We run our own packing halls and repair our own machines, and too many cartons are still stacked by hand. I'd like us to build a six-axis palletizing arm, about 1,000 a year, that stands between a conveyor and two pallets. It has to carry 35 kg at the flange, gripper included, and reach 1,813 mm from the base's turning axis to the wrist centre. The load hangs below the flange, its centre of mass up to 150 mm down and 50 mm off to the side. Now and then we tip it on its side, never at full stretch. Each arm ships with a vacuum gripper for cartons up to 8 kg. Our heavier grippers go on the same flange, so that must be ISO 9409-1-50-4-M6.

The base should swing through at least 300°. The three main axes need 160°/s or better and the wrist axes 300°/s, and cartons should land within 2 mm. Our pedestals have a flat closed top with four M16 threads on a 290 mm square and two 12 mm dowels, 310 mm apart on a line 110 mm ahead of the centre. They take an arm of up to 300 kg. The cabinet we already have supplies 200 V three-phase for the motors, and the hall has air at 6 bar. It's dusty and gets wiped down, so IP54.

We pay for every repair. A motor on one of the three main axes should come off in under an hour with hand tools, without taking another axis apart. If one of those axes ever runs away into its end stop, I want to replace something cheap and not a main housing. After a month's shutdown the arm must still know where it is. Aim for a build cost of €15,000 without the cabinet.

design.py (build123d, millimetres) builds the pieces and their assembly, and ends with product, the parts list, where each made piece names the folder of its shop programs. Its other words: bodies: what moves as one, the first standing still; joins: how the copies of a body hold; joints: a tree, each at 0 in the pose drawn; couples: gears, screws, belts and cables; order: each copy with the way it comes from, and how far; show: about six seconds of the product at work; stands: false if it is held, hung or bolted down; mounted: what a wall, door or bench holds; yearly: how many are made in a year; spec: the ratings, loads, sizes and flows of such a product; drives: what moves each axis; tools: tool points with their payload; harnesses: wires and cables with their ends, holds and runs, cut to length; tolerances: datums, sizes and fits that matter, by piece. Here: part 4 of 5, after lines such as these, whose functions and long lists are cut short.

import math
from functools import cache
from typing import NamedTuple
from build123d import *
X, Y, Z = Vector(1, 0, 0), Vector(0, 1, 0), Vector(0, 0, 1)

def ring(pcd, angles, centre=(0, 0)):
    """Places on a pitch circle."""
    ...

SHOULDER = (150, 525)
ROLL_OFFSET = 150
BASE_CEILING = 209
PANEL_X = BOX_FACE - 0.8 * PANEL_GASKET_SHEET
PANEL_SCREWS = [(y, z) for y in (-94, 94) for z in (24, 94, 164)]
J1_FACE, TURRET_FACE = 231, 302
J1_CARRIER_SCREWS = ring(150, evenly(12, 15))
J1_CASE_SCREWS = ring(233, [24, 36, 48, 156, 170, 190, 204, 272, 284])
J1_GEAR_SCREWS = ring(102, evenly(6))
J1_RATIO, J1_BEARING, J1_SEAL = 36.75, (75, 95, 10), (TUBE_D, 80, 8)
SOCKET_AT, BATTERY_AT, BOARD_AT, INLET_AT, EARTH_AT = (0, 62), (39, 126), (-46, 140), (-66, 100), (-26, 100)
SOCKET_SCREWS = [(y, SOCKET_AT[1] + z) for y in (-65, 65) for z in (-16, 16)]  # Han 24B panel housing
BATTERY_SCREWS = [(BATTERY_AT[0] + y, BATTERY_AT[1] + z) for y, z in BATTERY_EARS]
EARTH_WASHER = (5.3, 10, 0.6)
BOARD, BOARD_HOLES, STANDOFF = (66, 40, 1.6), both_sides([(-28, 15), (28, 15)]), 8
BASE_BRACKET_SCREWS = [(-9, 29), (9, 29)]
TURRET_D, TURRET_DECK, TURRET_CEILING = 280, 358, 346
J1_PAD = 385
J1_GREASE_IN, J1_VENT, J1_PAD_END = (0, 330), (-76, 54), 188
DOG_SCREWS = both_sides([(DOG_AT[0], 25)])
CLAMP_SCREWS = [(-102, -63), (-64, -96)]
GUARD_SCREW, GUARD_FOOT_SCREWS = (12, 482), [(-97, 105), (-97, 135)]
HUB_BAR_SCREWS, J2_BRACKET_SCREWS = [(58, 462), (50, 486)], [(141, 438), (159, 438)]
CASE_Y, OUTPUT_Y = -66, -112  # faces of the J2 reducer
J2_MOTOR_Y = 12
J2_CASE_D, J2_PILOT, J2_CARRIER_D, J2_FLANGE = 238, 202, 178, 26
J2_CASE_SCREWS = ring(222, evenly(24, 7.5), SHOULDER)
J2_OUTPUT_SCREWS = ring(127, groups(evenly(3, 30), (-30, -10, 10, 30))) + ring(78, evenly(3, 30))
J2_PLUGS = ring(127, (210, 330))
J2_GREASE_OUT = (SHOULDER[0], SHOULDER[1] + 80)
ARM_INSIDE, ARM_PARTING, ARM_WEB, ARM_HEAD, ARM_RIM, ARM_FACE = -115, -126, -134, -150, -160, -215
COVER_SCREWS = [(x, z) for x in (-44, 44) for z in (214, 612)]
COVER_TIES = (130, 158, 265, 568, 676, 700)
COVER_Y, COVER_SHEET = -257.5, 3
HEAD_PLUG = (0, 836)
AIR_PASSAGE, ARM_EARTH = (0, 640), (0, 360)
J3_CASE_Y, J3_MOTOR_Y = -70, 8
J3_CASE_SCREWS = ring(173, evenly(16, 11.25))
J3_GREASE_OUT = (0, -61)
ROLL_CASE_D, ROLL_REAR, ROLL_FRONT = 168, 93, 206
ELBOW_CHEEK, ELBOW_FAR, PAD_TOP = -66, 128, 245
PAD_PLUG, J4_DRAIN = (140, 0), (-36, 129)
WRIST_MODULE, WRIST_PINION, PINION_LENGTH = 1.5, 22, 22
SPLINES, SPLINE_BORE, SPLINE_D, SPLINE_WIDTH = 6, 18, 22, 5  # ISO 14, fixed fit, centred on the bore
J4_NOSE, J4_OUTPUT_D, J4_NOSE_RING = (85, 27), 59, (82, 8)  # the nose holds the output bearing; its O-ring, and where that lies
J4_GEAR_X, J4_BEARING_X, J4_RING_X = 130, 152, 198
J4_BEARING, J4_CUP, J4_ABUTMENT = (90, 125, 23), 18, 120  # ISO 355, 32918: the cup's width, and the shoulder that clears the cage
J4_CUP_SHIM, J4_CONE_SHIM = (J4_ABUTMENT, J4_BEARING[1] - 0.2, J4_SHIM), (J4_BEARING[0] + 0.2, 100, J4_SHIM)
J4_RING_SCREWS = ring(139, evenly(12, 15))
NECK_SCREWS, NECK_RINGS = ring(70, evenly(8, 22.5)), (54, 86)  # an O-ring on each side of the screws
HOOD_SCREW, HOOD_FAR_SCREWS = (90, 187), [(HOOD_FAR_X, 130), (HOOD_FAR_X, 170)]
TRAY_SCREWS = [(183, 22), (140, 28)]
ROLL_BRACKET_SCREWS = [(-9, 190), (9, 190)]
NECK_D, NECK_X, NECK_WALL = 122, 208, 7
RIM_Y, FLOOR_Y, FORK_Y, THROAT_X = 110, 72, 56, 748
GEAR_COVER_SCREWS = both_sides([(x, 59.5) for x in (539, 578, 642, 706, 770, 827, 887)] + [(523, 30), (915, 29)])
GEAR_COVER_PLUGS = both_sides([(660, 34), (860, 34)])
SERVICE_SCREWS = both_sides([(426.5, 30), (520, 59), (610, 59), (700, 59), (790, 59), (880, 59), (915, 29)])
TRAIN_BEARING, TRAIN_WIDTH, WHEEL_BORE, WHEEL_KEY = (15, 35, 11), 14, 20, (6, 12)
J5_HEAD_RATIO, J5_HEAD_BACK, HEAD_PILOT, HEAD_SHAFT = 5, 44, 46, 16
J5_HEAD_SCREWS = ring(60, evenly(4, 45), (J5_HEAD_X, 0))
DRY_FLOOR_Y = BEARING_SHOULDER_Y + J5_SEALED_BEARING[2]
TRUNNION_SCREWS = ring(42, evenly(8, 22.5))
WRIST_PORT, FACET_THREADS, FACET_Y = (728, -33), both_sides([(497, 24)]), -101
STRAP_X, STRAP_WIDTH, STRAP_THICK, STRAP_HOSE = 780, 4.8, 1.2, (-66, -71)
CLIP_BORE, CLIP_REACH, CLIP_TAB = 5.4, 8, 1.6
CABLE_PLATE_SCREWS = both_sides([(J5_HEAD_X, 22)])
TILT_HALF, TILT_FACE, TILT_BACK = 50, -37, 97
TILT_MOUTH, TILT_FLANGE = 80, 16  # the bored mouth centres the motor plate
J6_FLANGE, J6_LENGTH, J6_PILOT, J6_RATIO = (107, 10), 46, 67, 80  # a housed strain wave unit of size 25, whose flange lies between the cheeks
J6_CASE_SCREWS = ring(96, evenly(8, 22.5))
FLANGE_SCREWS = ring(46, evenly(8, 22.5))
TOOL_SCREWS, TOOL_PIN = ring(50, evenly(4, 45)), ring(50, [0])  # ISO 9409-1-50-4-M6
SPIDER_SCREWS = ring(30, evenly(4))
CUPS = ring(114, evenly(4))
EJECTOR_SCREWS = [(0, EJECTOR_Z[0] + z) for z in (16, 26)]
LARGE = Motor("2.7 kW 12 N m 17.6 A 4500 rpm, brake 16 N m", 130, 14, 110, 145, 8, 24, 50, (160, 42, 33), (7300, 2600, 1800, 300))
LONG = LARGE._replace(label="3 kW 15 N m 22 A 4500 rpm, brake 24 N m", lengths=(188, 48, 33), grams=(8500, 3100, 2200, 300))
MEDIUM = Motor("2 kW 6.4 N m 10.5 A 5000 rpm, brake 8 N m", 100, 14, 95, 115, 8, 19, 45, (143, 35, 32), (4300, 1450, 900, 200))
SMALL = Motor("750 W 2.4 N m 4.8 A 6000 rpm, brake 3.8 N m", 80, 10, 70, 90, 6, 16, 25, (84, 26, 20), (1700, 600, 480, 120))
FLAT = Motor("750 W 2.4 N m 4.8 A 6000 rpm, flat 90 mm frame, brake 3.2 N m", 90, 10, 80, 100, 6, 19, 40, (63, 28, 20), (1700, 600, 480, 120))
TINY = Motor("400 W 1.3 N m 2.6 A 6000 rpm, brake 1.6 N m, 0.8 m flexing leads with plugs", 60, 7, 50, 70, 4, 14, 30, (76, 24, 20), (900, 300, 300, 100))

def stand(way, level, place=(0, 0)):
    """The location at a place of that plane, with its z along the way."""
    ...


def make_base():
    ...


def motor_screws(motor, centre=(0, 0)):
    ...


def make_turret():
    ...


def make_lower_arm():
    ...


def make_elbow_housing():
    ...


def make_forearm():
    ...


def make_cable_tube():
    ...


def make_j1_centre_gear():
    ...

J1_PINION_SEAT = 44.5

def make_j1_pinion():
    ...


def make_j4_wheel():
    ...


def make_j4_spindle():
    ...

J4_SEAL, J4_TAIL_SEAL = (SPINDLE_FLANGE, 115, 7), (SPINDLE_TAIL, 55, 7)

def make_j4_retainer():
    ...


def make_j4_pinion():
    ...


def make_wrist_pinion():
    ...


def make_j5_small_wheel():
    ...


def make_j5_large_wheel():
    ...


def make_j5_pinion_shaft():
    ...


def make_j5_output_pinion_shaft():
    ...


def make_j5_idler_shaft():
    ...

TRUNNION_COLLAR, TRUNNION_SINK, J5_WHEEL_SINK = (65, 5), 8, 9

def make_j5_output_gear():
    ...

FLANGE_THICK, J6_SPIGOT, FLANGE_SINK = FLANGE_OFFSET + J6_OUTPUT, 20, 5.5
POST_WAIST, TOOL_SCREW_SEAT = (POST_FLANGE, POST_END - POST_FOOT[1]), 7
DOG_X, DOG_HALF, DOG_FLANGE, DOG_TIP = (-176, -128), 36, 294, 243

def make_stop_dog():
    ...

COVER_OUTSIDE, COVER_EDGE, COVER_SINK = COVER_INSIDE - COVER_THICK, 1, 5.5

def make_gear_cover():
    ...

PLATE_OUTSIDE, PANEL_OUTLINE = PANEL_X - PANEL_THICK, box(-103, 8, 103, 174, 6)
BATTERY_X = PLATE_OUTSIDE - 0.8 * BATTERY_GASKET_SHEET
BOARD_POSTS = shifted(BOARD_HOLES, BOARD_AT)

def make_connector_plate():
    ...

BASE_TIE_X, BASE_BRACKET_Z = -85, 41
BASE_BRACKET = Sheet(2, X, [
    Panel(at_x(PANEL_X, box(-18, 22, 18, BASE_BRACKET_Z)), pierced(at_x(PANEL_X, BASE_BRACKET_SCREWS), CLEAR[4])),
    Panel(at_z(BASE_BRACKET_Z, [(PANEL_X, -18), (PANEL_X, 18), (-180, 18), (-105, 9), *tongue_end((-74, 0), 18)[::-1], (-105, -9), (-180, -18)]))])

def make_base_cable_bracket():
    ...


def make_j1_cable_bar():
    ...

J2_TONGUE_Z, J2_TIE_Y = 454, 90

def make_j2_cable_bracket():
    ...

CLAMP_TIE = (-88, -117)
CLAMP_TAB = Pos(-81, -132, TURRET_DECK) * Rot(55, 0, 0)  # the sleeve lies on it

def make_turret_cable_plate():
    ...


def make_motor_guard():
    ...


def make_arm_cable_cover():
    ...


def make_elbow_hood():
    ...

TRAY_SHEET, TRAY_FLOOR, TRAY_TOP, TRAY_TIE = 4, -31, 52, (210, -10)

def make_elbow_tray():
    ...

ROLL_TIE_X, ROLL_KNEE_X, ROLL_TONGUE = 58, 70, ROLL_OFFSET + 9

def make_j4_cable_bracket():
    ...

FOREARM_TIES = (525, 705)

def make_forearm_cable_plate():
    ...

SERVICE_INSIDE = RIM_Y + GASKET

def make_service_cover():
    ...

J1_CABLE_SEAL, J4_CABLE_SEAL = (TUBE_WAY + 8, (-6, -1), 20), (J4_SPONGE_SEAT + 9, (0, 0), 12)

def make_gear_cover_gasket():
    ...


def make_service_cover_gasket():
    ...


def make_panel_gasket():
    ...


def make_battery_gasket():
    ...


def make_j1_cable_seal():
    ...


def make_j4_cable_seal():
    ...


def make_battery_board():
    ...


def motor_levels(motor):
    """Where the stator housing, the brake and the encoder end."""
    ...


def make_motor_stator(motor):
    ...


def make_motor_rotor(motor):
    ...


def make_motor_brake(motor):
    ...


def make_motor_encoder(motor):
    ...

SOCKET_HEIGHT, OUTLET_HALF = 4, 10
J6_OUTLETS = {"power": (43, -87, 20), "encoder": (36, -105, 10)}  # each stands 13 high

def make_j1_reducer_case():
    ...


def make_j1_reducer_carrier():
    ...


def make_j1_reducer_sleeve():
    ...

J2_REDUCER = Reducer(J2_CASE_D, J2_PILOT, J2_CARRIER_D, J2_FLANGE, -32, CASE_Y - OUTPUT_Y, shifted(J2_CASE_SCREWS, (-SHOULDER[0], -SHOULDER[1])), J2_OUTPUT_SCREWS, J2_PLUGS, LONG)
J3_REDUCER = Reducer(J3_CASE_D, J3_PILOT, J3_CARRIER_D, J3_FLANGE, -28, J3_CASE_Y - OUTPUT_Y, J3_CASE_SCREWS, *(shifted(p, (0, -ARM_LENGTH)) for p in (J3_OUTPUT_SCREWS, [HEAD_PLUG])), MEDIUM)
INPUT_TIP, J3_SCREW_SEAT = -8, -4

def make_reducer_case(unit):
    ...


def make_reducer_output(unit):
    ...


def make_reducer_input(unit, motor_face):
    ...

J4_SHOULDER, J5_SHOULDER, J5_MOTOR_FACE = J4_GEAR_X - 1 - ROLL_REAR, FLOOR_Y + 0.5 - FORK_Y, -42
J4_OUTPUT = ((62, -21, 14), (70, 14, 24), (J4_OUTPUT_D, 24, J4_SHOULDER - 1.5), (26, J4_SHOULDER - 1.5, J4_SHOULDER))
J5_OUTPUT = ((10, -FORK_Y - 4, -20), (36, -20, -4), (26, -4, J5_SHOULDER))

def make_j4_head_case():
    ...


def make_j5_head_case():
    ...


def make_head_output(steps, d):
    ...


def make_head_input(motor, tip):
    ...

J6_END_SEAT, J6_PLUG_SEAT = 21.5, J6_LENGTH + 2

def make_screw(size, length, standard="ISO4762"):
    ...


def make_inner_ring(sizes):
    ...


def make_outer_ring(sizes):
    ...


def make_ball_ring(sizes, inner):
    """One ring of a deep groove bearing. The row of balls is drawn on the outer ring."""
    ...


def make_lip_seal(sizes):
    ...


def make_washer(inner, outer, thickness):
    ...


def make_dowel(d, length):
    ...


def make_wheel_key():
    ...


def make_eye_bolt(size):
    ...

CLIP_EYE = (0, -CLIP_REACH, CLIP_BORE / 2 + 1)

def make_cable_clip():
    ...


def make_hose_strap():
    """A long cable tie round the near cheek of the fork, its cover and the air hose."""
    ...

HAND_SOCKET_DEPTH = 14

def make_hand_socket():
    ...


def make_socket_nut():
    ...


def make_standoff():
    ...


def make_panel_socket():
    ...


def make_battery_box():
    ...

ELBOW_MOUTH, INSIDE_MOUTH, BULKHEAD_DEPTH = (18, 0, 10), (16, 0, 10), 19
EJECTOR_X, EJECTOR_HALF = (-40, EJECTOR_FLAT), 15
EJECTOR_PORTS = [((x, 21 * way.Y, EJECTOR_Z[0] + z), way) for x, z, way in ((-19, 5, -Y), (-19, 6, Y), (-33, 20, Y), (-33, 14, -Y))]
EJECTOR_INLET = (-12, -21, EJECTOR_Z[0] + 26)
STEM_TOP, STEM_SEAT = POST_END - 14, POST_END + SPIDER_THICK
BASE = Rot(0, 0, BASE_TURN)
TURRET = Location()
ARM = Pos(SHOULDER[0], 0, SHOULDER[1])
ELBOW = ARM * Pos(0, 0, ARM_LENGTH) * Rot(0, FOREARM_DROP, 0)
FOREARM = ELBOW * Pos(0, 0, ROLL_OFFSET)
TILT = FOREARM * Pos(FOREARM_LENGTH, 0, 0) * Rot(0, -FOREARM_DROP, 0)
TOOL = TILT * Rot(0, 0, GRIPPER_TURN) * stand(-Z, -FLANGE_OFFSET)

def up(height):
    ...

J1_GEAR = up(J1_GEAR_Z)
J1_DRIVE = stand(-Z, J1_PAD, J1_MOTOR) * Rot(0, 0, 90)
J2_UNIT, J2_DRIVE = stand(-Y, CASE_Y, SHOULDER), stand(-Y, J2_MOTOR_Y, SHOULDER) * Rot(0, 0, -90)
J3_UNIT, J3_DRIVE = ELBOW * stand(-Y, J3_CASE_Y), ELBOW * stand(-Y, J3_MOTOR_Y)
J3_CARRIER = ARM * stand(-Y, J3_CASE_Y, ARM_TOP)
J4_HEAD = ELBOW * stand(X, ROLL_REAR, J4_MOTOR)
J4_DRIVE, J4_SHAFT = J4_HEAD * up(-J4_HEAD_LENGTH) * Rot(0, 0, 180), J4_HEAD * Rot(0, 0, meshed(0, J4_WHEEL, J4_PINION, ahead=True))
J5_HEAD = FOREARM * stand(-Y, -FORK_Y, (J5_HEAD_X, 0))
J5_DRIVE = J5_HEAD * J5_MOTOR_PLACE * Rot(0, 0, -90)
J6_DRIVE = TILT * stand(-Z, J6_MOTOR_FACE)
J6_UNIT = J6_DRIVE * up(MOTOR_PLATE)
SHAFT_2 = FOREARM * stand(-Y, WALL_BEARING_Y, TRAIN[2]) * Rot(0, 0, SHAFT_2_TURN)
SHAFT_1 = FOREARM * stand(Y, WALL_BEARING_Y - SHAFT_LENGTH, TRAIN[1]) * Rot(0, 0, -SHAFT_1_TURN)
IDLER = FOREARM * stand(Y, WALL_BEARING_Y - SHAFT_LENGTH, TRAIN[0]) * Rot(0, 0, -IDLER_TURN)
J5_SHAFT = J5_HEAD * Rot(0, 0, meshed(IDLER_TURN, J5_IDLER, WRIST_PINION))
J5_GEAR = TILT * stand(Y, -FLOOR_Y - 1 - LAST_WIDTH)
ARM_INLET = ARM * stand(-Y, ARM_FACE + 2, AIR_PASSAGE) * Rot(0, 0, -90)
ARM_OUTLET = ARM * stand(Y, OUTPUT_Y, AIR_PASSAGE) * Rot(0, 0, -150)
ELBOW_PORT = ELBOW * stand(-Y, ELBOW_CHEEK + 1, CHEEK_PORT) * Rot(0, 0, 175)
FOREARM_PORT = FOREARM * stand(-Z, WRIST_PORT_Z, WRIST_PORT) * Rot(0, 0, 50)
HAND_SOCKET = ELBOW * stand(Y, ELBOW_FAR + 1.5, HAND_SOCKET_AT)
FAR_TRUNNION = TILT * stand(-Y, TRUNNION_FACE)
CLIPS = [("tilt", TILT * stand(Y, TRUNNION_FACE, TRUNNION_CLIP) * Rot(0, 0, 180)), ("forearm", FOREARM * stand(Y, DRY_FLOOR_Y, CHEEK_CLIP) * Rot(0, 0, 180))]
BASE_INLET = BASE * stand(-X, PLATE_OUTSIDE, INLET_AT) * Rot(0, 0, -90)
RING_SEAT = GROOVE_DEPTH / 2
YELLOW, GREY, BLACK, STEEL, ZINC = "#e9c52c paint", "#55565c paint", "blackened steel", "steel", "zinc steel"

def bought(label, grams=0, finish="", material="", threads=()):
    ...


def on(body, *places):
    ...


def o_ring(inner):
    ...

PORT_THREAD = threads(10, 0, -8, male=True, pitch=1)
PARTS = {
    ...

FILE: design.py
    "Grease plug": (bought("screw plug M10x1 with captive seal ring", 7, BLACK, "steel C45", PORT_THREAD),
                    on("lower arm", *(ARM * stand(-Y, ARM_WEB - 6, p) for p in J2_PLUGS), ARM * stand(-Y, ARM_HEAD + 1, HEAD_PLUG))
                    + on("elbow", ELBOW * stand(Z, PAD_TOP - 3, PAD_PLUG)) + on("forearm", *(FOREARM * stand(-Y, COVER_OUTSIDE + 3, p) for p in GEAR_COVER_PLUGS))
                    + on("turret", stand(Y, J1_PAD_END - 2, J1_GREASE_IN), stand(Z, J1_PAD, J1_VENT))
                    + on("elbow", ELBOW * stand(Y, J3_MOTOR_Y, J3_GREASE_OUT), ELBOW * stand(-X, ROLL_REAR, J4_DRAIN))
                    + on("turret", stand(Y, J2_MOTOR_Y, J2_GREASE_OUT)) + on("tool", TOOL * up(J6_PLUG_SEAT - J6_LENGTH - FLANGE_THICK))),
    "O-ring 204": (o_ring(204), on("turret", up(TURRET_FACE - RING_SEAT), J2_UNIT * up(RING_SEAT))),
    "O-ring 152": (o_ring(152), on("elbow", J3_UNIT * up(RING_SEAT))),
    "O-ring 168": (o_ring(168), on("lower arm", J2_UNIT * up(J2_REDUCER.output - RING_SEAT))),
    "O-ring 118": (o_ring(118), on("lower arm", J3_CARRIER * up(J3_REDUCER.output - RING_SEAT))),
    "O-ring 112": (o_ring(112), on("turret", J1_DRIVE * up(-RING_SEAT), J2_DRIVE * up(-RING_SEAT))),
    "O-ring 125": (o_ring(125), on("elbow", FOREARM * stand(X, J4_RING_X - RING_SEAT)) + on("base", up(J1_FACE + RING_SEAT))),
    "O-ring 95": (o_ring(95), on("elbow", J3_DRIVE * up(RING_SEAT))),
    **{f"O-ring {inner}": (o_ring(inner), on("forearm", FOREARM * stand(X, NECK_X + RING_SEAT))) for inner in NECK_RINGS},
    "O-ring 82": (o_ring(J4_NOSE_RING[0]), on("elbow", J4_HEAD * up(J4_NOSE_RING[1]))),
    "O-ring 80": (o_ring(TILT_MOUTH), on("tilt", TILT * up(TILT_FACE + RING_SEAT))),
    "O-ring 68": (o_ring(68), on("tilt", J6_UNIT * up(RING_SEAT))),
    "O-ring 52": (o_ring(52), on("tilt", J6_DRIVE * up(-RING_SEAT))),
    "O-ring 48": (o_ring(48), on("forearm", J5_HEAD * up(-RING_SEAT))),
}

# Each set of screws: thread and length, body, frame, the way the heads look, the level they bear on, and their places.
BUTTON = "ISO7380"
SCREWS = {
    "J1 carrier screw": ((12, 40), "base", BASE, -Z, BASE_CEILING, J1_CARRIER_SCREWS),
    "Connector plate screw": ((6, 16, BUTTON), "base", BASE, -X, PLATE_OUTSIDE, PANEL_SCREWS),
    "Panel screw": ((4, 10), "base", BASE, -X, PLATE_OUTSIDE - 5, SOCKET_SCREWS),
    "Battery box screw": ((4, 10), "base", BASE, -X, BATTERY_X - 5, BATTERY_SCREWS),
    "Base bracket screw, thread lock": ((4, 6), "base", BASE, X, PANEL_X + BASE_BRACKET.thickness, BASE_BRACKET_SCREWS),
    "Board screw": ((3, 6), "base", BASE, X, PANEL_X + STANDOFF + BOARD[2], BOARD_POSTS),
    "Earth screw": ((5, 6), "base", BASE, X, PANEL_X + EARTH_WASHER[2], [EARTH_AT]),
    "J1 gear screw": ((6, 20), "J1 wheel", J1_GEAR, Z, 10, J1_GEAR_SCREWS),
    "J1 pinion screw, thread lock": ((8, 20), "J1 rotor", J1_DRIVE, Z, 9 + J1_PINION_SEAT, [(0, 0)]),
    "J1 case screw": ((10, 60), "turret", TURRET, Z, TURRET_CEILING, J1_CASE_SCREWS),
    "J1 motor screw": ((8, 30), "turret", J1_DRIVE, -Z, -LARGE.flange, motor_screws(LARGE)),
    "Stop dog screw": ((12, 30), "turret", TURRET, -Z, DOG_FLANGE, DOG_SCREWS),
    "Cable bar screw, thread lock": ((6, 12, BUTTON), "turret", TURRET, Y, J2_MOTOR_Y + 3, HUB_BAR_SCREWS + J2_BRACKET_SCREWS),
    "Turret plate screw, thread lock": ((6, 12, BUTTON), "turret", TURRET, Z, TURRET_DECK + 3, CLAMP_SCREWS),
    "Guard foot screw": ((6, 12, BUTTON), "turret", TURRET, Z, J1_PAD + 1.5, GUARD_FOOT_SCREWS),
    "Guard screw": ((6, 12, BUTTON), "turret", TURRET, -Y, CASE_Y - 1.5, [GUARD_SCREW]),
    "J2 case screw": ((8, 40), "turret", TURRET, -Y, CASE_Y - J2_FLANGE, J2_CASE_SCREWS),
    "J2 motor screw": ((8, 30), "turret", J2_DRIVE, -Z, -LARGE.flange, motor_screws(LARGE)),
    "J2 input screw": ((8, 35), "J2 rotor", J2_UNIT, Z, INPUT_TIP, [(0, 0)]),
    "J2 output screw": ((10, 40), "lower arm", ARM, -Y, ARM_WEB, J2_OUTPUT_SCREWS),
    "Arm cover screw": ((8, 12, BUTTON), "lower arm", ARM, -Y, ARM_FACE - COVER_SHEET, COVER_SCREWS),
    "Arm earth screw": ((5, 6), "lower arm", ARM, -Y, ARM_FACE - EARTH_WASHER[2], [ARM_EARTH]),
    "J3 output screw": ((10, 60), "lower arm", J3_CARRIER, -Z, J3_SCREW_SEAT, J3_REDUCER.output_holes),
    "J3 case screw": ((8, 90), "elbow", ELBOW, Y, J3_MOTOR_Y, J3_CASE_SCREWS),
    "J3 motor screw": ((8, 30), "elbow", J3_DRIVE, -Z, -MEDIUM.flange, motor_screws(MEDIUM)),
    "J3 input screw": ((6, 35), "J3 rotor", J3_UNIT, Z, INPUT_TIP, [(0, 0)]),
    "Tray screw, thread lock": ((6, 16, BUTTON), "elbow", ELBOW, -Y, J3_CASE_Y - TRAY_SHEET, TRAY_SCREWS),
    "Hood screw": ((6, 12, BUTTON), "elbow", ELBOW, -Y, J3_CASE_Y - 1.5, [HOOD_SCREW]),
    "Hood far screw": ((6, 12, BUTTON), "elbow", ELBOW, Y, ELBOW_FAR + 1.5, HOOD_FAR_SCREWS),
    "J4 bracket screw, thread lock": ((6, 12, BUTTON), "elbow", ELBOW, -X, ROLL_REAR - 2, ROLL_BRACKET_SCREWS),
    "J4 drive screw": ((6, 90), "elbow", J4_DRIVE, -Z, -FLAT.flange, motor_screws(FLAT)),
    "J4 pinion screw, thread lock": ((6, 12), "J4 pinion", J4_SHAFT, Z, J4_SHOULDER + PINION_LENGTH + 2, [(0, 0)]),
    "J4 retainer screw": ((6, 20), "elbow", FOREARM, X, ROLL_FRONT, J4_RING_SCREWS),
    "Neck screw": ((8, 90), "forearm", FOREARM, -X, J4_GEAR_X + 10, NECK_SCREWS),
    "J5 motor screw": ((6, 20), "forearm", J5_DRIVE, -Z, -SMALL.flange, motor_screws(SMALL)),
    "J5 drive screw": ((5, 20), "forearm", FOREARM, -Y, -FLOOR_Y + 6, J5_HEAD_SCREWS),
    "J5 pinion screw, thread lock": ((5, 12), "J5 pinion", J5_SHAFT, Z, J5_SHOULDER + PINION_LENGTH + 2, [(0, 0)]),
    "Forearm plate screw, thread lock": ((5, 12), "forearm", FOREARM, Y, J5_HEAD_BACK + 2, CABLE_PLATE_SCREWS),
    "Gear cover screw": ((5, 20), "forearm", FOREARM, -Y, COVER_OUTSIDE + COVER_SINK, GEAR_COVER_SCREWS),
    "Blanking screw": ((4, 8), "forearm", FOREARM, -Y, FACET_Y, FACET_THREADS),
    "Service cover screw": ((5, 12), "forearm", FOREARM, Y, SERVICE_INSIDE + 3, SERVICE_SCREWS),
    "J5 gear screw": ((8, 45), "tilt", J5_GEAR, -Z, J5_WHEEL_SINK, TRUNNION_SCREWS),
    "Trunnion screw": ((6, 30), "tilt", FAR_TRUNNION, -Z, TRUNNION_SINK, TRUNNION_SCREWS),
    "Trunnion clip screw, thread lock": ((3, 8), *CLIPS[0], Z, CLIP_TAB, [(0, 0)]),
    "Cheek clip screw, thread lock": ((3, 8), *CLIPS[1], Z, CLIP_TAB, [(0, 0)]),
    "J6 motor screw": ((4, 12), "tilt", J6_DRIVE, -Z, -TINY.flange, motor_screws(TINY)),
    "J6 input screw, thread lock": ((5, 12), "J6 rotor", J6_UNIT, Z, J6_END_SEAT, [(0, 0)]),
    "J6 case screw": ((5, 25), "tilt", J6_UNIT, Z, J6_FLANGE[1], J6_CASE_SCREWS),
    "Flange screw": ((5, 16), "tool", TOOL, Z, -FLANGE_SINK, FLANGE_SCREWS),
    "Tool screw": ((6, 16), "tool", TOOL, Z, TOOL_SCREW_SEAT, TOOL_SCREWS),
    "Spider screw": ((5, 16), "tool", TOOL, Z, STEM_SEAT, SPIDER_SCREWS),
    "Ejector screw": ((4, 35), "tool", TOOL, -X, EJECTOR_X[0], EJECTOR_SCREWS),
}
# Cap screws are class 12.9. At 42 kN each the J2 output screws grip 5500 N m, at 22 kN the J5 gear's 550, and at 17 kN those of the J3 case 3500.
# Those that pass out of a bath have a bonded washer, whose ring is hard enough for that preload; on aluminium a plain one spreads it.
BONDED = "high-tensile steel washer with bonded sealing lip"
WASHERS = {"J2 output screw": ("Bonded washer M10", BONDED, (10.7, 16, 1.5)), "J5 gear screw": ("Bonded washer M8", BONDED, (8.7, 14, 1)),
           "J5 drive screw": ("Bonded washer M5", BONDED, (5.7, 9, 1)), "J3 case screw": ("J3 case washer", "hardened plain washer 300 HV", (8.4, 16, 1.6))}
for screw_name, ((thread, shank, *standard), carrier_body, frame, head_way, seat_level, pattern) in SCREWS.items():
    screw_seats = [frame * stand(head_way, seat_level, p) for p in pattern]
    if screw_name in WASHERS:
        washer_name, washer_kind, washer_sizes = WASHERS[screw_name]
        PARTS[washer_name] = (bought("{}, {} x {} x {}".format(washer_kind, *washer_sizes), finish=BLACK, material="alloy steel 42CrMo4"), on(carrier_body, *screw_seats))
        screw_seats = [seat * up(washer_sizes[2]) for seat in screw_seats]
    PARTS[screw_name] = (bought(f"{standard[0] if standard else 'ISO4762'} M{thread}x{shank}", finish=BLACK), on(carrier_body, *screw_seats))


def placed(name, piece):
    return [place * piece for _, place in PARTS[name][1]]


def screws(name):
    return placed(name, make_screw(*SCREWS[name][0]))


def washers(screw):
    name, _, sizes = WASHERS[screw]
    return placed(name, make_washer(*sizes))


# ================================================================ Order of assembly
def copies(*names):
    """All copies of the pieces named; a copy or a group stands for itself."""
    return [copy for name in names for copy in ([f"{name}-{k + 1}" for k in range(len(PARTS[name][1]))] if name in PARTS else [name])]


def point(frame, *place):
    return [round(v, 3) for v in (frame * Pos(*place)).position]


def heading(frame, way):
    return [round(v, 6) for v in (frame * Pos(Vector(way).normalized())).position - frame.position]


def put(*names, frame=TURRET, way=None, travel=60):
    return {"put": copies(*names)} | ({"from": heading(frame, way), "travel": travel} if way else {})


def put_along(frame, name, *moves):
    """Straight moves as (way, travel), from its place outward."""
    return {"put": copies(name), "path": [Vector(heading(frame, way)) * travel for way, travel in moves]}


def drive_in(name):
    (_, length, *_), _, frame, way, *_ = SCREWS[name]
    return put(name, frame=frame, way=way, travel=length + 25)


def drive_in_from_the_side(name):
    """Screws round a neck: each is brought in sideways, then driven."""
    (_, length), _, frame, way, _, places = SCREWS[name]
    return [{"put": [copy], "path": [Vector(heading(frame, way)) * (length + 8), Vector(heading(frame, stand(way, 0, p).position)) * 90]} for copy, p in zip(copies(name), places)]


def group(name, *steps):
    return {"group": name, "steps": list(steps)}


def motor_unit(axis):
    return [f"{axis} motor {part}" for part in ("stator", "rotor", "brake", "encoder")]


def bearing(name, *numbers):
    return [f"{name} {side} ring-{k}" for k in numbers for side in ("inner", "outer")]


def train_rings(side, *numbers):
    return [f"Train bearing {side} ring-{k}" for k in numbers]


def races(first):
    """NJ bearings come apart: a shaft's two inner rings are pressed on at the bench, ribs inward, and later slide into the rollers of the outer rings."""
    return [(way, 30, ring_copy) for way, ring_copy in zip((-Z, Z), train_rings("inner", first, first + 1))]


def steps_in(frame, *steps):
    """Steps given as a set of screws, or as (way in, travel, pieces...)."""
    return [step if isinstance(step, dict) else drive_in(step) if isinstance(step, str) else put(*step[2:], frame=frame, way=step[0], travel=step[1]) for step in steps]


TILT_UNIT = group("tilt unit", put("Tilt housing"), *steps_in(
    TILT, group("J6 drive", put("J6 motor plate"), *steps_in(TILT, (Z, 20, "O-ring 52", "O-ring 80"), (Z, 50, *motor_unit("J6")), "J6 motor screw")),
    # The motor enters off centre until its outlets have passed the mouth. Its leads lie coiled beside it, and are drawn out through the trunnion later.
    put_along(TILT, "@J6 drive", (-Z, 55), (X, 5.5), (-Z, 90)),
    (-Z, 40, "O-ring 68"), (-Z, 50, "J6 reducer case", "J6 flexspline", "J6 wave generator"), "J6 case screw", "J6 input screw, thread lock", (-Z, 30, "Grease plug-14"),
    (-Z, 30, "Tool flange"), "Flange screw", (-Z, 30, "Tool pin")))

# Each J5 bearing is pressed onto its journal on the bench, by its inner ring. The fork is then warmed to 70 C, which opens
# its seats by 0.08: the outer rings slide in and are gripped as it cools, so that no pressing force crosses the balls.
FOREARM_UNIT = group("forearm unit", put("Forearm"), *steps_in(
    FOREARM, (-Y, 80, "J5 lip seal-1"), (Y, 80, "J5 lip seal-2"), (-Y, 60, *train_rings("outer", 2, 4, 5)),
    group("gear journal", put("J5 output gear"), *steps_in(FOREARM, (Y, 40, *bearing("J5 bearing", 1)))),
    group("far journal", put("Trunnion"), *steps_in(FOREARM, (-Y, 40, "J5 shim"), (-Y, 40, *bearing("J5 sealed bearing", 1)))),
    (X, 160, "@tilt unit"), (-Y, 80, "@gear journal"), (-Y, 50, "Bonded washer M8"), "J5 gear screw",
    (Y, 80, "@far journal"), "Trunnion screw", (Y, 60, "Cable clip"), (Y, 60, "Trunnion clip screw, thread lock", "Cheek clip screw, thread lock"),
    put_along(FOREARM, "@J5 drive", (Y, 50), (X, 12), (Y, 170)),
    (-Y, 60, "Bonded washer M5"), "J5 drive screw", (Y, 80, "Forearm cable plate"), "Forearm plate screw, thread lock",
    (-Y, 80, "@idler"), (-Y, 80, "@shaft 1"), (-Y, 80, "@shaft 2"),
    (-Y, 30, *train_rings("outer", 1, 3, 6)), (-Y, 30, "Gear cover dowel"), (-Y, 30, "Gear cover gasket"), (-Y, 40, "Gear cover"), "Gear cover screw", "Blanking screw",
    (-Y, 30, *copies("Grease plug")[4:8]), (-Z, 40, "Air bulkhead-3"),
    group("spindle unit", put("J4 spindle"), *steps_in(
        FOREARM, (-X, 130, "@retainer"), (-X, 120, "O-ring 125-1"), (-X, 120, "J4 cup shim"), (-X, 120, *bearing("J4 bearing", 2)), (-X, 100, *bearing("J4 bearing", 1)))),
    (-X, 20, "O-ring 54", "O-ring 86"), (-X, 30, "@spindle unit"), (-X, 80, "J4 cone shim"), (-X, 80, "J4 wheel"), "Neck screw"))

ORDER = [
    put("Base"),
    *steps_in(
        TURRET, (Z, 40, "Cable tube"), (Z, 90, "Stop pin-1"), (Z, 40, "Stop buffer-1"), (Z, 240, "Lifting eye"), put("J1 drain plug", frame=BASE, way=Y, travel=30),
        group("J1 reducer", put("J1 reducer carrier", "J1 reducer case", "J1 reducer input"),
              *steps_in(TURRET, (Z, 60, "J1 centre gear"), "J1 gear screw", (Z, 30, *bearing("J1 sleeve bearing", 1)), (Z, 80, "O-ring 204-1"), (-Z, 20, "O-ring 125-2"))),
        (Z, 180, "@J1 reducer"), "J1 carrier screw",
        group("turret unit", put("Turret"), *steps_in(TURRET, (-Z, 90, "J1 lip seal"), (-Z, 30, "Stop dog"), "Stop dog screw")),
        (Z, 170, "@turret unit"), "J1 case screw", (Z, 60, "Eye bolt"), (Y, 30, "Grease plug-9", "Grease plug-13"), (Z, 30, "Grease plug-10"),
        (Z, 60, "Turret cable plate"), "Turret plate screw, thread lock", (Y, 30, "J1 cable bar", "J2 cable bracket"), "Cable bar screw, thread lock",
        group("J1 drive", put(*motor_unit("J1")), *steps_in(J1_DRIVE, (Z, 70, "O-ring 112-1"), (Z, 60, "J1 pinion"), (Z, 30, "J1 pinion washer"), "J1 pinion screw, thread lock")),
        (Z, 340, "@J1 drive"), "J1 motor screw",
        group("J2 reducer", put("J2 reducer case", "J2 reducer output"), *steps_in(J2_UNIT, (-Z, 50, "O-ring 204-2"), (Z, 20, "O-ring 168"))),
        (-Y, 130, "@J2 reducer"), "J2 case screw", (-Y, 90, "Stop pin-2"), (-Y, 70, "Stop buffer-3"), (-Y, 60, "Stop buffer-2"),
        group("J2 drive", put(*motor_unit("J2")), *steps_in(J2_DRIVE, (Z, 70, "O-ring 112-2"), (Z, 60, "J2 reducer input gear"), "J2 input screw")),
        (Y, 280, "@J2 drive"), "J2 motor screw",
        group("arm unit", put("Lower arm"), *steps_in(
            ARM, (Y, 50, "O-ring 118"), (Y, 60, "J3 reducer case", "J3 reducer output"), "J3 output screw", (Y, 50, "O-ring 152"),
            (-Y, 30, "Air elbow-1"), (Y, 30, "Air elbow-2"), (-Y, 100, *copies("Grease plug")[:3]), (-Y, 20, "Earth lock washer-2"), "Arm earth screw")),
        (-Y, 150, "@arm unit"), (-Y, 100, "Bonded washer M10"), "J2 output screw"),
    *steps_in(
        ELBOW,
        group("elbow unit", put("Elbow housing"), *steps_in(
            ELBOW, (-X, 220, "J4 tail seal"), (-Y, 90, "Stop pin-3"), (-Y, 40, "J3 stop buffer"), (-Y, 50, "Air bulkhead-2"),
            (Z, 30, "Grease plug-4"), (Y, 30, "Grease plug-11"), (-X, 220, "Grease plug-12"), (-Y, 170, "Elbow tray"), "Tray screw, thread lock")),
        (Y, 100, "@elbow unit"), (Y, 30, "J3 case washer"), "J3 case screw",
        group("J3 drive", put(*motor_unit("J3")), *steps_in(J3_DRIVE, (Z, 70, "O-ring 95"), (Z, 60, "J3 reducer input gear"), "J3 input screw")),
        (Y, 200, "@J3 drive"), "J3 motor screw",
        TILT_UNIT,
        group("J5 drive", put("J5 gearbox case", "J5 gearbox output", "J5 gearbox input"), *steps_in(
            J5_HEAD, (Z, 50, "O-ring 48"), (Z, 40, "Wrist pinion"), (Z, 20, "Wrist pinion washer"), "J5 pinion screw, thread lock", (-X, 50, *motor_unit("J5")), "J5 motor screw")),
        group("idler", put("J5 idler shaft"), *steps_in(IDLER, (Z, 40, "J5 large wheel-1"), *races(1))),
        group("shaft 1", put("J5 pinion shaft-1"), *steps_in(SHAFT_1, (X, 20, "Wheel key-1"), (Z, 40, "J5 small wheel"), *races(3))),
        group("shaft 2", put("J5 output pinion shaft-1"), *steps_in(SHAFT_2, (X, 20, "Wheel key-2"), (Z, 40, "J5 large wheel-2"), *races(5))),
        group("retainer", put("J4 retainer"), put("J4 lip seal", frame=FOREARM, way=X, travel=20)),
        FOREARM_UNIT, (X, 160, "@forearm unit"), *drive_in_from_the_side("J4 retainer screw"), (-X, 220, "J4 cable bracket"), "J4 bracket screw, thread lock",
        group("J4 head", put("J4 gearbox case", "J4 gearbox output", "J4 gearbox input"), *steps_in(
            J4_HEAD, (Z, 60, "O-ring 82"), (Z, 40, "J4 pinion"), (Z, 20, "J4 pinion washer"), "J4 pinion screw, thread lock")),
        (-X, 270, "@J4 head"), (-X, 200, *motor_unit("J4")), "J4 drive screw"),
    *steps_in(
        BASE,
        group("panel", put("Connector plate"), *steps_in(
            BASE, (X, 30, "Base cable bracket"), "Base bracket screw, thread lock", (-X, 30, "Panel socket"), "Panel screw",
            (-X, 20, "Battery gasket"), (-X, 80, "Battery box"), "Battery box screw", (-X, 40, "Air bulkhead-1"),
            (X, 20, "Earth lock washer-1"), "Earth screw", (X, 20, "Board standoff"), (X, 80, "Battery board"), "Board screw")),
        (-X, 30, "Panel gasket"), (-X, 150, "@panel"), "Connector plate screw"),
    *({"put": copies(seal), "in_place": "opened"} for seal in ("J1 cable seal", "J4 cable seal")),
    *steps_in(ARM, (-Y, 60, "Arm cable cover"), "Arm cover screw", (Z, 300, "Motor guard"), "Guard foot screw", "Guard screw"),
    group("hood unit", put("Elbow hood"), *steps_in(ELBOW, (Y, 30, "Hand socket"), (-Y, 30, "Hand socket nut"))),
    *steps_in(ELBOW, (-X, 250, "@hood unit"), "Hood screw", "Hood far screw", (Y, 20, "Service cover gasket"), (Y, 30, "Service cover"), "Service cover screw"),
    {"put": copies("Hose strap"), "in_place": "tied"},
    *steps_in(
        TOOL, (Z, 30, "Gripper post"), (Z, 140, "Tool screw"), (-X, 40, "Ejector"), "Ejector screw",
        group("cup unit", put("Gripper spider"), *steps_in(TOOL, (Z, 40, "Cup stem", "Suction cup"), (-Z, 30, "Stem nut"))), (Z, 40, "@cup unit"), "Spider screw"),
]


# ================================================================ Wiring
# The drives, contactors and stop chain stand in the controller's cabinet, whose cable plugs into the panel socket.
#   200 V three-phase from six servo amplifiers: U, V, W and earth to each motor (J1 17.6 A; J2 22 A; J3 10.5 A; J4, J5 4.8 A; J6 2.6 A; peaks 3 x)
#     the windings give 0.68, 0.68, 0.61 and 0.5 N m/A, so that no motor makes more than 178 V at its axis's top speed
#     PTFE wire bears, among twenty loaded ones: 6 mm2 23 A, 4 mm2 18 A; the M40 plug 70 A, the M23 28 A
#   earth to the connector plate and to the lower arm, which carries no motor; its cable cover seats on bare metal
#   24 V from the brake outputs, cut by the stop chain: two wires to each spring-applied brake, in the motor's power plug (0.3 to 1 A)
#   5 V, 0.15 A, and a serial pair from each amplifier's feedback input: a screened cable to each encoder, its screen on a contact at both ends
#   24 V, 1 A, two inputs and two outputs from the controller's hand interface: a cable to the hand socket on the elbow
#   6 V, 0.6 mA, from the battery box through the battery board: two wires to each encoder, and two to the low-battery input
#   air at 6 bar from the cell's valve: base, lower arm, elbow, forearm, ejector, and from there vacuum to the four cups
def lead_end(copy, by, frame, at, out, **more):
    return {"on": copy, "by": by, "at": point(frame, *at), "out": heading(frame, out)} | {
        word: heading(frame, value) if isinstance(value, Vector) else value for word, value in more.items()}


def tie(copy, frame, at, along, **more):
    return {"tie": copy, "at": point(frame, *at), "along": heading(frame, along), **more}


def breakout(frame, at, along):
    return {"at": point(frame, *at), "along": heading(frame, along)}


def route(frame, *places):
    return [point(frame, *place) for place in places]


def covered(cover, *via):
    return {"via": list(via), "cover": cover}


def motor_plugs(axis, motor, frame, power, signal, **angled):
    stator, brake, encoder = motor_levels(motor)
    mouth = motor.frame / 2 + SOCKET_HEIGHT
    return {f"{axis} power": lead_end(f"{axis} motor brake-1", power, frame, (mouth, 0, (stator + brake) / 2), X, row=Y, **angled),
            f"{axis} encoder": lead_end(f"{axis} motor encoder-1", signal, frame, (mouth, 0, (brake + encoder) / 2), X, row=Y)}


def outlet_end(copy, reach, middle, length):
    return lead_end(copy, "lead", J6_DRIVE, (5 - reach, -OUTLET_HALF, middle), -Y, row=Z, pitch=length / 10)


def hose_end(copy, frame, inside=False):
    return lead_end(copy, "fitting", frame, *(((0, 0, -BULKHEAD_DEPTH), -Z) if inside else (ELBOW_MOUTH, X)))


def hose(start, end, size="6x4"):
    return {"kind": f"clear PU hose {size}", "d": int(size[0]), "from": start, "to": end}


def hose_loop(name, start, end, via, size="6x4", **holds):
    return {"name": name, "ends": {"in": start, "out": end}, "holds": holds, "runs": [["in", *via, "out"]], "cables": [hose("in", "out", size)]}


def wrist_plugs(out, mates):
    """The two inline plug pairs at which the J6 motor's own leads begin."""
    return {f"J6 {name}": lead_end("Forearm cable plate-1", by, FOREARM, (WRIST_PLUGS_X, 52, z), out, row=Z, mates=f"{mates}.J6 {name}")
            for name, by, z in (("power", "Micro-Fit 2x3", 7), ("encoder", "Nano-Fit 2x4", -7))}


MOTOR_CORES = {"U": "red", "V": "white", "W": "black", "PE": "green-yellow", "brake +": "orange", "brake -": "blue"}
ENCODER_CORES = {"+5V": "red", "0V": "black", "data +": "white", "data -": "green"}
BACKUP_CORES = {"BACKUP": "violet", "0V": "grey"}
MOTOR_FEEDS = {"J1": ("4 mm2", 17.6, 1), "J2": ("6 mm2", 22, 1), "J3": ("AWG14", 10.5, 0.8),  # wire; motor and brake, A
               "J4": ("AWG20", 4.8, 0.4), "J5": ("AWG20", 4.8, 0.4), "J6": ("AWG22", 2.6, 0.3)}
HAND_CORES = {"hand +24V": "brown", "hand 0V": "blue", "hand in 1": "white", "hand in 2": "green", "hand out 1": "yellow", "hand out 2": "grey"}
FEEDBACK_PINS, HAND_PINS = 38, 70  # the panel's power contacts come first, then feedback, battery and hand


def motor_wires(axis):
    """Net, wire and current for pins 1 to 6 of a power plug."""
    gauge, amps, brake = MOTOR_FEEDS[axis]
    brake_gauge = "AWG20" if brake >= 1 else "AWG22"
    return [("PE" if core == "PE" else f"{axis} {core}", f"{brake_gauge if 'brake' in core else gauge} PTFE flex 600 V {colour}", brake if "brake" in core else amps * (core != "PE"))
            for core, colour in MOTOR_CORES.items()]


def encoder_nets(axis):
    return [(core if core == "0V" else f"{axis} {core}", colour) for core, colour in ENCODER_CORES.items()]


ARM_WIRES = [["SENSE", "board.13", "panel.69", "AWG26 PTFE brown", 0.001], ["0V", "board.14", "panel.70", "AWG26 PTFE grey", 0.001],
             ["PE", "panel.37", "earth.1", "6 mm2 PTFE flex green-yellow"], ["PE", "panel.38", "arm earth.1", "AWG14 PTFE flex green-yellow"]]
ARM_CABLES = [hose("air in", "arm air"), hose("elbow air", "wrist air"),
              {"kind": "6x0.14 robot cable", "d": 4.2, "from": "panel", "to": "hand",
               "cores": [[net, str(HAND_PINS + pin), str(pin), colour, 1 if "V" in net else 0.2] for pin, (net, colour) in enumerate(HAND_CORES.items(), 1)]}]
for number, axis_name in enumerate(MOTOR_FEEDS):
    ARM_WIRES += [[net, f"panel.{6 * number + pin}", f"{axis_name} power.{pin}", wire, amps] for pin, (net, wire, amps) in enumerate(motor_wires(axis_name), 1)]
    ARM_WIRES += [[net, f"board.{2 * number + pin}", f"{axis_name} encoder.{4 + pin}", f"AWG26 PTFE flex {colour}", 0.001] for pin, (net, colour) in enumerate(BACKUP_CORES.items(), 1)]
    ARM_CABLES.append({"kind": "4x0.14 screened twisted-pair robot cable", "d": 4.2, "from": "panel", "to": f"{axis_name} encoder",
                       "cores": [[net, str(FEEDBACK_PINS + 5 * number + pin), str(pin), colour, 0.15] for pin, (net, colour) in enumerate(encoder_nets(axis_name), 1)]
                       + [[f"{axis_name} screen", str(FEEDBACK_PINS + 5 * number + 5), "7", "screen", 0]]})

WRIST_PLUGS_X = 655
SLEEVE = "grey conduit 28"
ARM_HARNESS = {
    "name": "Arm", "after": "J4 drive screw-4",
    "ends": {
        "panel": lead_end("Panel socket-1", "heavy-duty 76", BASE, (PLATE_OUTSIDE + 12, SOCKET_AT[0], SOCKET_AT[1] + 2), X, row=Y, amps=40),
        "earth": lead_end("Earth screw-1", "ring M5", BASE, (PANEL_X + EARTH_WASHER[2], *EARTH_AT), -Y, row=X),
        "arm earth": lead_end("Arm earth screw-1", "ring M5", ARM, (ARM_EARTH[0], ARM_FACE - EARTH_WASHER[2], ARM_EARTH[1]), -Z, row=-Y),
        "hand": lead_end("Hand socket-1", "M12 8", HAND_SOCKET, (0, 0, -HAND_SOCKET_DEPTH), -Z, exit=X, keyed="yellow label"),
        "board": {"board": "Battery board-1", "ref": "J2"},
        "air in": hose_end("Air bulkhead-1", BASE_INLET, True), "arm air": hose_end("Air elbow-1", ARM_INLET),
        "elbow air": hose_end("Air bulkhead-2", ELBOW_PORT, True), "wrist air": hose_end("Air bulkhead-3", FOREARM_PORT, True),
        **motor_plugs("J1", LARGE, J1_DRIVE, "M23 6", "M12 8", exit=Z), **motor_plugs("J2", LONG, J2_DRIVE, "M40 6", "M12 8", exit=Z),
        **motor_plugs("J3", MEDIUM, J3_DRIVE, "M17 6", "M12 8"),
        **motor_plugs("J4", FLAT, J4_DRIVE, "M12 power 6", "M12 8"), **motor_plugs("J5", SMALL, J5_DRIVE, "Micro-Fit 2x3", "Nano-Fit 2x4"),
        **wrist_plugs(-X, "J6 leads")},
    "holds": {
        "base": tie("Base cable bracket-1", BASE, (BASE_TIE_X, 0, BASE_BRACKET_Z + 11), X, after="@panel"),
        "hub": tie("J1 cable bar-1", TURRET, (-8, -1, 424), Z),
        "J2 motor": tie("J1 cable bar-1", TURRET, (24, 19.5, 434), -Z),
        "J2 plugs": tie("J2 cable bracket-1", TURRET, (SHOULDER[0], J2_TIE_Y, J2_TONGUE_Z - 7.5), Y),
        "deck": tie("Turret cable plate-1", TURRET, (*CLAMP_TIE, TURRET_DECK + 11), -Y),
        "turret": tie("Turret cable plate-1", CLAMP_TAB, (0, -20, 22), -Y),
        # These six are tied to the cover before it is screwed on.
        **{f"arm {k}": tie("Arm cable cover-1", ARM, (0, COVER_Y + stand_off, z), Z)
           for k, (z, stand_off) in enumerate(zip(COVER_TIES, (21.5, 21.5, 11.5, 11.5, 21.5, 21.5)), 1)},
        "tray": tie("Elbow tray-1", ELBOW, (*TRAY_TIE, TRAY_FLOOR + 23), (-0.6, 0.8, 0)),
        "J4 motor": breakout(ELBOW, (20, 30, 102), (-1, -0.5, 0.1)),
        "roll": tie("J4 cable bracket-1", ELBOW, (ROLL_TIE_X, 0, ROLL_OFFSET + 1), X),
        "forearm": tie("Forearm cable plate-1", FOREARM, (FOREARM_TIES[0], 53, 0), X)},
    "runs": [
        ["panel", 60, "base"],
        ["earth", 180, *route(BASE, (-185, -48, 94), (-140, -40, 88), (-112, -12, 60)), "base"],
        covered("tape", "board", 150, *route(BASE, (-150, -35, 115), (-120, -12, 80)), "base"),
        ["air in", 150, *route(BASE, (-150, -58, 88), (-120, -25, 62)), "base"],
        ["base", 480, *route(BASE, (-25, 0, 78), (0, 0, 150), (0, 0, 300)), *route(TURRET, (*J1_CABLE_SEAL[1], 381)), "hub"],  # loose and greased, so that each wire twists by itself with J1
        covered("sleeve", "hub", 135, *route(TURRET, (-14, 0, 490)), "J1 power"),
        covered("sleeve", "hub", 220, *route(TURRET, (-22, -15, 490), (-8, -32, 570)), "J1 encoder"),
        covered("sleeve", "hub", 230, *route(TURRET, (-28, 4, 475), (-28, 22, 510), (0, 24, 495)), "J2 motor"),
        covered("sleeve", "J2 motor", 190, *route(TURRET, (55, 28, 408), (120, 42, 428)), "J2 plugs"),
        covered("sleeve", "J2 plugs", 125, "J2 power"),
        covered("sleeve", "J2 plugs", 255, *route(TURRET, (125, 150, 425), (122, 210, 378), (142, 256, 380)), "J2 encoder"),
        covered("sleeve", "hub", 220, *route(TURRET, (-25, -10, 458), (-62, -42, 440), (-82, -78, 390)), "deck"),
        covered("grey sleeve", "deck", 51, "turret"),
        covered(SLEEVE, "turret", 620, *route(TURRET, (-63, -200, 308), (-18, -205, 268), (38, -210, 288), (84, -215, 337), (119, -220, 414), (137, -228, 493)), "arm 1"),
        *(covered(SLEEVE if k in (1, 5) else "sleeve", f"arm {k}", round(1.015 * (high - low)), f"arm {k + 1}")
          for k, (low, high) in enumerate(zip(COVER_TIES, COVER_TIES[1:]), 1)),
        ["arm 4", 67, "arm air"],
        ["arm 3", 100, "arm earth"],
        covered(SLEEVE, "arm 6", 585, *route(TURRET, (175, -250, 1295), (260, -275, 1325), (370, -240, 1345), (412, -150, 1345), (392, -70, 1305)), "tray"),
        covered("sleeve", "tray", 226, *route(ELBOW, (170, 70, -5), (150, 148, 0)), "J3 power"),
        covered("sleeve", "tray", 272, *route(ELBOW, (175, 70, -8), (150, 178, 0)), "J3 encoder"),
        ["tray", 320, *route(ELBOW, (168, 55, -2), (120, 85, 45), (70, 88, 85)), "hand"],
        covered("sleeve", "tray", 272, *route(ELBOW, (165, 45, 0), (115, 58, 45), (70, 50, 88)), "J4 motor"),
        covered("sleeve", "J4 motor", 165, *route(ELBOW, (-22, 0, 106), (-48, -36, 114), (-52, -46, 138)), "J4 power"),
        covered("sleeve", "J4 motor", 205, *route(ELBOW, (-30, 2, 100), (-66, -28, 96), (-74, -50, 124)), "J4 encoder"),
        covered("sleeve", "J4 motor", 223, *route(ELBOW, (-22, -2, 106), (-42, -32, 128), (-15, -18, 152)), "roll"),
        ["elbow air", 223, *route(ELBOW, (70, -16, 116), (35, -12, 112), (0, -35, 120), (0, -22, 146)), "roll"],
        covered("spiral", "roll", 600, *route(FOREARM, (150, 0, 0), (300, 0, 0), (420, 38, 16), (470, 54, 18)), "forearm"),  # twists with J4
        covered("tape", "forearm", 180, *route(FOREARM, (565, 62, -14), (540, 70, -30), (485, 70, -10)), "J5 power"),
        covered("tape", "forearm", 255, *route(FOREARM, (580, 66, -18), (545, 82, -42), (470, 82, -14)), "J5 encoder"),
        covered("tape", "forearm", 126, *route(FOREARM, (600, 56, 7)), "J6 power"),
        covered("tape", "forearm", 128, *route(FOREARM, (600, 54, -5)), "J6 encoder"),
        ["forearm", 308, *route(FOREARM, (600, 70, 14), (665, 50, 22), (710, 0, 8)), "wrist air"]],
    "wires": ARM_WIRES, "cables": ARM_CABLES}

# The J6 motor's own leads come out through the trunnion, are clipped to it, and make one open coil round J5, which the joint winds up like a clock spring.
# Their only plugs lie in the open behind the service cover.
J6_COIL = [(x, DRY_FLOOR_Y + 11 + 1.8 * k, z) for k, (x, z) in enumerate(ring(74, range(225, -91, -45)))]
J6_SIGNALS = list(enumerate([*encoder_nets("J6"), *BACKUP_CORES.items()], 1))
J6_LEADS = {
    "name": "J6 leads", "after": "Forearm plate screw, thread lock-2",
    "ends": {"motor": outlet_end("J6 motor brake-1", *J6_OUTLETS["power"]), "encoder": outlet_end("J6 motor encoder-1", *J6_OUTLETS["encoder"]), **wrist_plugs(X, "Arm")},
    "holds": {"bore": breakout(TILT, (-14, 33, 15), (0.6, 0.3, -0.75)), "plate": tie("Forearm cable plate-1", FOREARM, (FOREARM_TIES[1], 49, 0), -X),
              **{name: {"by": clip, **breakout(place, CLIP_EYE, X)} for name, clip, (_, place) in zip(("trunnion", "cheek"), copies("Cable clip"), CLIPS)}},
    "runs": [["motor", 60, *route(TILT, (-34, 26, 45)), "bore"],
             ["encoder", 80, *route(TILT, (-30, 28, 64), (-25, 30, 36)), "bore"],
             covered("twisted", "bore", 152, *route(TILT, (-2, 46, 2), (0, 66, -1), (7, 89, 0), (26, 92, -12), (20, 86, -32)), "trunnion"),
             covered("twisted", "trunnion", 340, *route(TILT, *J6_COIL), *route(FOREARM, (815, 87, -37)), "cheek"),
             covered("twisted", "cheek", 105, *route(FOREARM, (742, 82, -24)), "plate"),
             ["plate", 45, "J6 power"], ["plate", 47, "J6 encoder"]],
    "wires": [[net, f"motor.{pin}", f"J6 power.{pin}", wire, amps] for pin, (net, wire, amps) in enumerate(motor_wires("J6"), 1)]
    + [[net, f"encoder.{pin}", f"J6 encoder.{pin}", f"AWG26 PTFE flex {colour}", 0.15] for pin, (net, colour) in J6_SIGNALS if "data" not in net],
    "cables": [{"kind": "2x0.14 screened twisted-pair PTFE robot cable", "d": 2.6, "from": "encoder", "to": "J6 encoder",
                "cores": [[net, str(pin), str(pin), colour, 0.15] for pin, (net, colour) in J6_SIGNALS if "data" in net] + [["J6 screen", "7", "7", "screen", 0]]}]}

BATTERY_LEADS = {
    "name": "Battery leads", "after": "Board screw-4",
    "ends": {"box": lead_end("Battery box-1", "lead", BASE, (-160, BATTERY_AT[0] - 36, BATTERY_AT[1] + 15), -Y, row=Z, pitch=2), "board": {"board": "Battery board-1", "ref": "J1"}},
    "runs": [["box", 45, "board"]],
    "wires": [["BATTERY", "box.1", "board.1", "AWG24 red", 0.001], ["0V", "box.2", "board.2", "AWG24 black", 0.001]]}

CUP_HOSES = [(135, (22, -42, 66), (54, -12, 76)), (66, (-12, 48, 70)), (120, (-45, 44, 68), (-58, 22, 58)), (69, (-22, -48, 76))]  # length and way
HARNESSES = [
    ARM_HARNESS, J6_LEADS, BATTERY_LEADS,
    hose_loop("Elbow hose", hose_end("Air elbow-2", ARM_OUTLET), hose_end("Air bulkhead-2", ELBOW_PORT),
              [515, *route(TURRET, (66, -102, 1205), (8, -100, 1243), (-11, -98, 1298), (15, -95, 1355), (73, -90, 1405))]),
    hose_loop("Wrist hose", hose_end("Air bulkhead-3", FOREARM_PORT), lead_end("Ejector-1", "fitting", TOOL, EJECTOR_INLET, X),
              [49, "strap", 620, *route(TURRET, (1060, -80, 1272), (1180, -75, 1225), (1200, -15, 1205), (1100, 22, 1192))],
              strap=tie("Hose strap-1", FOREARM, (STRAP_X, *STRAP_HOSE), X)),
    *(hose_loop(f"Cup hose {k}", lead_end("Ejector-1", "fitting", TOOL, *outlet), lead_end(f"Cup stem-{k}", "fitting", TOOL, (*cup, STEM_TOP), -Z), [length, *route(TOOL, *places)], "4x2.5")
      for k, (outlet, cup, (length, *places)) in enumerate(zip(EJECTOR_PORTS, CUPS, CUP_HOSES), 1)),
]


if __name__ == "__main__":
    assembly = Compound(children=[
        *placed("Base", make_base()),  # Base
        *placed("Cable tube", make_cable_tube()),  # Cable tube
        *placed("Connector plate", make_connector_plate()),  # Connector plate
        *placed("Panel gasket", make_panel_gasket()),  # Panel gasket
        *placed("Base cable bracket", make_base_cable_bracket()),  # Base cable bracket
        *placed("Battery board", make_battery_board()),  # Battery board
        *placed("Board standoff", make_standoff()),  # Board standoff
        *placed("Panel socket", make_panel_socket()),  # Panel socket
        *placed("Battery box", make_battery_box()),  # Battery box
        *placed("Battery gasket", make_battery_gasket()),  # Battery gasket
        *placed("Lifting eye", make_eye_bolt(12)),  # Lifting eye
        *placed("Earth lock washer", make_washer(*EARTH_WASHER)),  # Earth lock washer
        *placed("J1 reducer carrier", make_j1_reducer_carrier()),  # J1 reducer carrier
        *placed("J1 reducer case", make_j1_reducer_case()),  # J1 reducer case
        *placed("J1 reducer input", make_j1_reducer_sleeve()),  # J1 reducer input
        *placed("J1 centre gear", make_j1_centre_gear()),  # J1 centre gear
        *placed("J1 pinion", make_j1_pinion()),  # J1 pinion
        *placed("J1 pinion washer", make_washer(9, 28, 3)),  # J1 pinion washer
        *placed("J1 sleeve bearing inner ring", make_ball_ring(J1_BEARING, inner=True)),  # J1 sleeve bearing inner ring
        *placed("J1 sleeve bearing outer ring", make_ball_ring(J1_BEARING, inner=False)),  # J1 sleeve bearing outer ring
        *placed("J1 lip seal", make_lip_seal(J1_SEAL)),  # J1 lip seal
        *placed("J1 cable seal", make_j1_cable_seal()),  # J1 cable seal
        *placed("J1 motor stator", make_motor_stator(LARGE)),  # J1 motor stator
        *placed("J1 motor rotor", make_motor_rotor(LARGE)),  # J1 motor rotor
        *placed("J1 motor brake", make_motor_brake(LARGE)),  # J1 motor brake
        *placed("J1 motor encoder", make_motor_encoder(LARGE)),  # J1 motor encoder
        *placed("Turret", make_turret()),  # Turret
        *placed("Stop dog", make_stop_dog()),  # Stop dog
        *placed("Eye bolt", make_eye_bolt(8)),  # Eye bolt
        *placed("Motor guard", make_motor_guard()),  # Motor guard
        *placed("J1 cable bar", make_j1_cable_bar()),  # J1 cable bar
        *placed("J2 cable bracket", make_j2_cable_bracket()),  # J2 cable bracket
        *placed("Turret cable plate", make_turret_cable_plate()),  # Turret cable plate
        *placed("J2 reducer case", make_reducer_case(J2_REDUCER)),  # J2 reducer case
        *placed("J2 reducer output", make_reducer_output(J2_REDUCER)),  # J2 reducer output
        *placed("J2 reducer input gear", make_reducer_input(J2_REDUCER, CASE_Y - J2_MOTOR_Y)),  # J2 reducer input gear
        *placed("J2 motor stator", make_motor_stator(LONG)),  # J2 motor stator
        *placed("J2 motor rotor", make_motor_rotor(LONG)),  # J2 motor rotor
        *placed("J2 motor brake", make_motor_brake(LONG)),  # J2 motor brake
        *placed("J2 motor encoder", make_motor_encoder(LONG)),  # J2 motor encoder
        *placed("Lower arm", make_lower_arm()),  # Lower arm
        *placed("Arm cable cover", make_arm_cable_cover()),  # Arm cable cover
        *placed("J3 reducer case", make_reducer_case(J3_REDUCER)),  # J3 reducer case
        *placed("J3 reducer output", make_reducer_output(J3_REDUCER)),  # J3 reducer output
        *placed("J3 reducer input gear", make_reducer_input(J3_REDUCER, J3_CASE_Y - J3_MOTOR_Y)),  # J3 reducer input gear
        *placed("J3 motor stator", make_motor_stator(MEDIUM)),  # J3 motor stator
        *placed("J3 motor rotor", make_motor_rotor(MEDIUM)),  # J3 motor rotor
        *placed("J3 motor brake", make_motor_brake(MEDIUM)),  # J3 motor brake
        *placed("J3 motor encoder", make_motor_encoder(MEDIUM)),  # J3 motor encoder
        *placed("Elbow housing", make_elbow_housing()),  # Elbow housing
        *placed("Elbow hood", make_elbow_hood()),  # Elbow hood
        *placed("Elbow tray", make_elbow_tray()),  # Elbow tray
        *placed("Hand socket", make_hand_socket()),  # Hand socket
        *placed("Hand socket nut", make_socket_nut()),  # Hand socket nut
        *placed("J4 cable bracket", make_j4_cable_bracket()),  # J4 cable bracket
        *placed("J4 motor stator", make_motor_stator(FLAT)),  # J4 motor stator
        *placed("J4 motor rotor", make_motor_rotor(FLAT)),  # J4 motor rotor
        *placed("J4 motor brake", make_motor_brake(FLAT)),  # J4 motor brake
        *placed("J4 motor encoder", make_motor_encoder(FLAT)),  # J4 motor encoder
        *placed("J4 gearbox case", make_j4_head_case()),  # J4 gearbox case
        *placed("J4 gearbox output", make_head_output(J4_OUTPUT, SPLINE_BORE)),  # J4 gearbox output
        *placed("J4 gearbox input", make_head_input(FLAT, 47.5)),  # J4 gearbox input
        *placed("J4 pinion", make_j4_pinion()),  # J4 pinion
        *placed("J4 pinion washer", make_washer(6.6, 22, 2)),  # J4 pinion washer
        *placed("Wrist pinion", make_wrist_pinion()),  # Wrist pinion
        *placed("Wrist pinion washer", make_washer(5.5, 18, 2)),  # Wrist pinion washer
        *placed("J4 wheel", make_j4_wheel()),  # J4 wheel
        *placed("J4 spindle", make_j4_spindle()),  # J4 spindle
        *placed("J4 bearing inner ring", make_inner_ring(J4_BEARING)),  # J4 bearing inner ring
        *placed("J4 bearing outer ring", make_outer_ring((*J4_BEARING[:2], J4_CUP))),  # J4 bearing outer ring
        *placed("J4 cup shim", make_washer(*J4_CUP_SHIM)),  # J4 cup shim
        *placed("J4 cone shim", make_washer(*J4_CONE_SHIM)),  # J4 cone shim
        *placed("J4 retainer", make_j4_retainer()),  # J4 retainer
        *placed("J4 lip seal", make_lip_seal(J4_SEAL)),  # J4 lip seal
        *placed("J4 tail seal", make_lip_seal(J4_TAIL_SEAL)),  # J4 tail seal
        *placed("J4 cable seal", make_j4_cable_seal()),  # J4 cable seal
        *placed("Forearm", make_forearm()),  # Forearm
        *placed("Gear cover", make_gear_cover()),  # Gear cover
        *placed("Gear cover gasket", make_gear_cover_gasket()),  # Gear cover gasket
        *placed("Gear cover dowel", make_dowel(6, 16)),  # Gear cover dowel
        *placed("Service cover", make_service_cover()),  # Service cover
        *placed("Service cover gasket", make_service_cover_gasket()),  # Service cover gasket
        *placed("Forearm cable plate", make_forearm_cable_plate()),  # Forearm cable plate
        *placed("Cable clip", make_cable_clip()),  # Cable clip
        *placed("Hose strap", make_hose_strap()),  # Hose strap
        *placed("J5 motor stator", make_motor_stator(SMALL)),  # J5 motor stator
        *placed("J5 motor rotor", make_motor_rotor(SMALL)),  # J5 motor rotor
        *placed("J5 motor brake", make_motor_brake(SMALL)),  # J5 motor brake
        *placed("J5 motor encoder", make_motor_encoder(SMALL)),  # J5 motor encoder
        *placed("J5 gearbox case", make_j5_head_case()),  # J5 gearbox case
        *placed("J5 gearbox output", make_head_output(J5_OUTPUT, HEAD_SHAFT)),  # J5 gearbox output
        *placed("J5 gearbox input", make_head_input(SMALL, 36.5)),  # J5 gearbox input
        *placed("J5 idler shaft", make_j5_idler_shaft()),  # J5 idler shaft
        *placed("J5 pinion shaft", make_j5_pinion_shaft()),  # J5 pinion shaft
        *placed("J5 output pinion shaft", make_j5_output_pinion_shaft()),  # J5 output pinion shaft
        *placed("Wheel key", make_wheel_key()),  # Wheel key
        *placed("J5 small wheel", make_j5_small_wheel()),  # J5 small wheel
        *placed("J5 large wheel", make_j5_large_wheel()),  # J5 large wheel
        *placed("Train bearing inner ring", make_inner_ring(TRAIN_BEARING)),  # Train bearing inner ring
        *placed("Train bearing outer ring", make_outer_ring(TRAIN_BEARING)),  # Train bearing outer ring
        *placed("J5 output gear", make_j5_output_gear()),  # J5 output gear
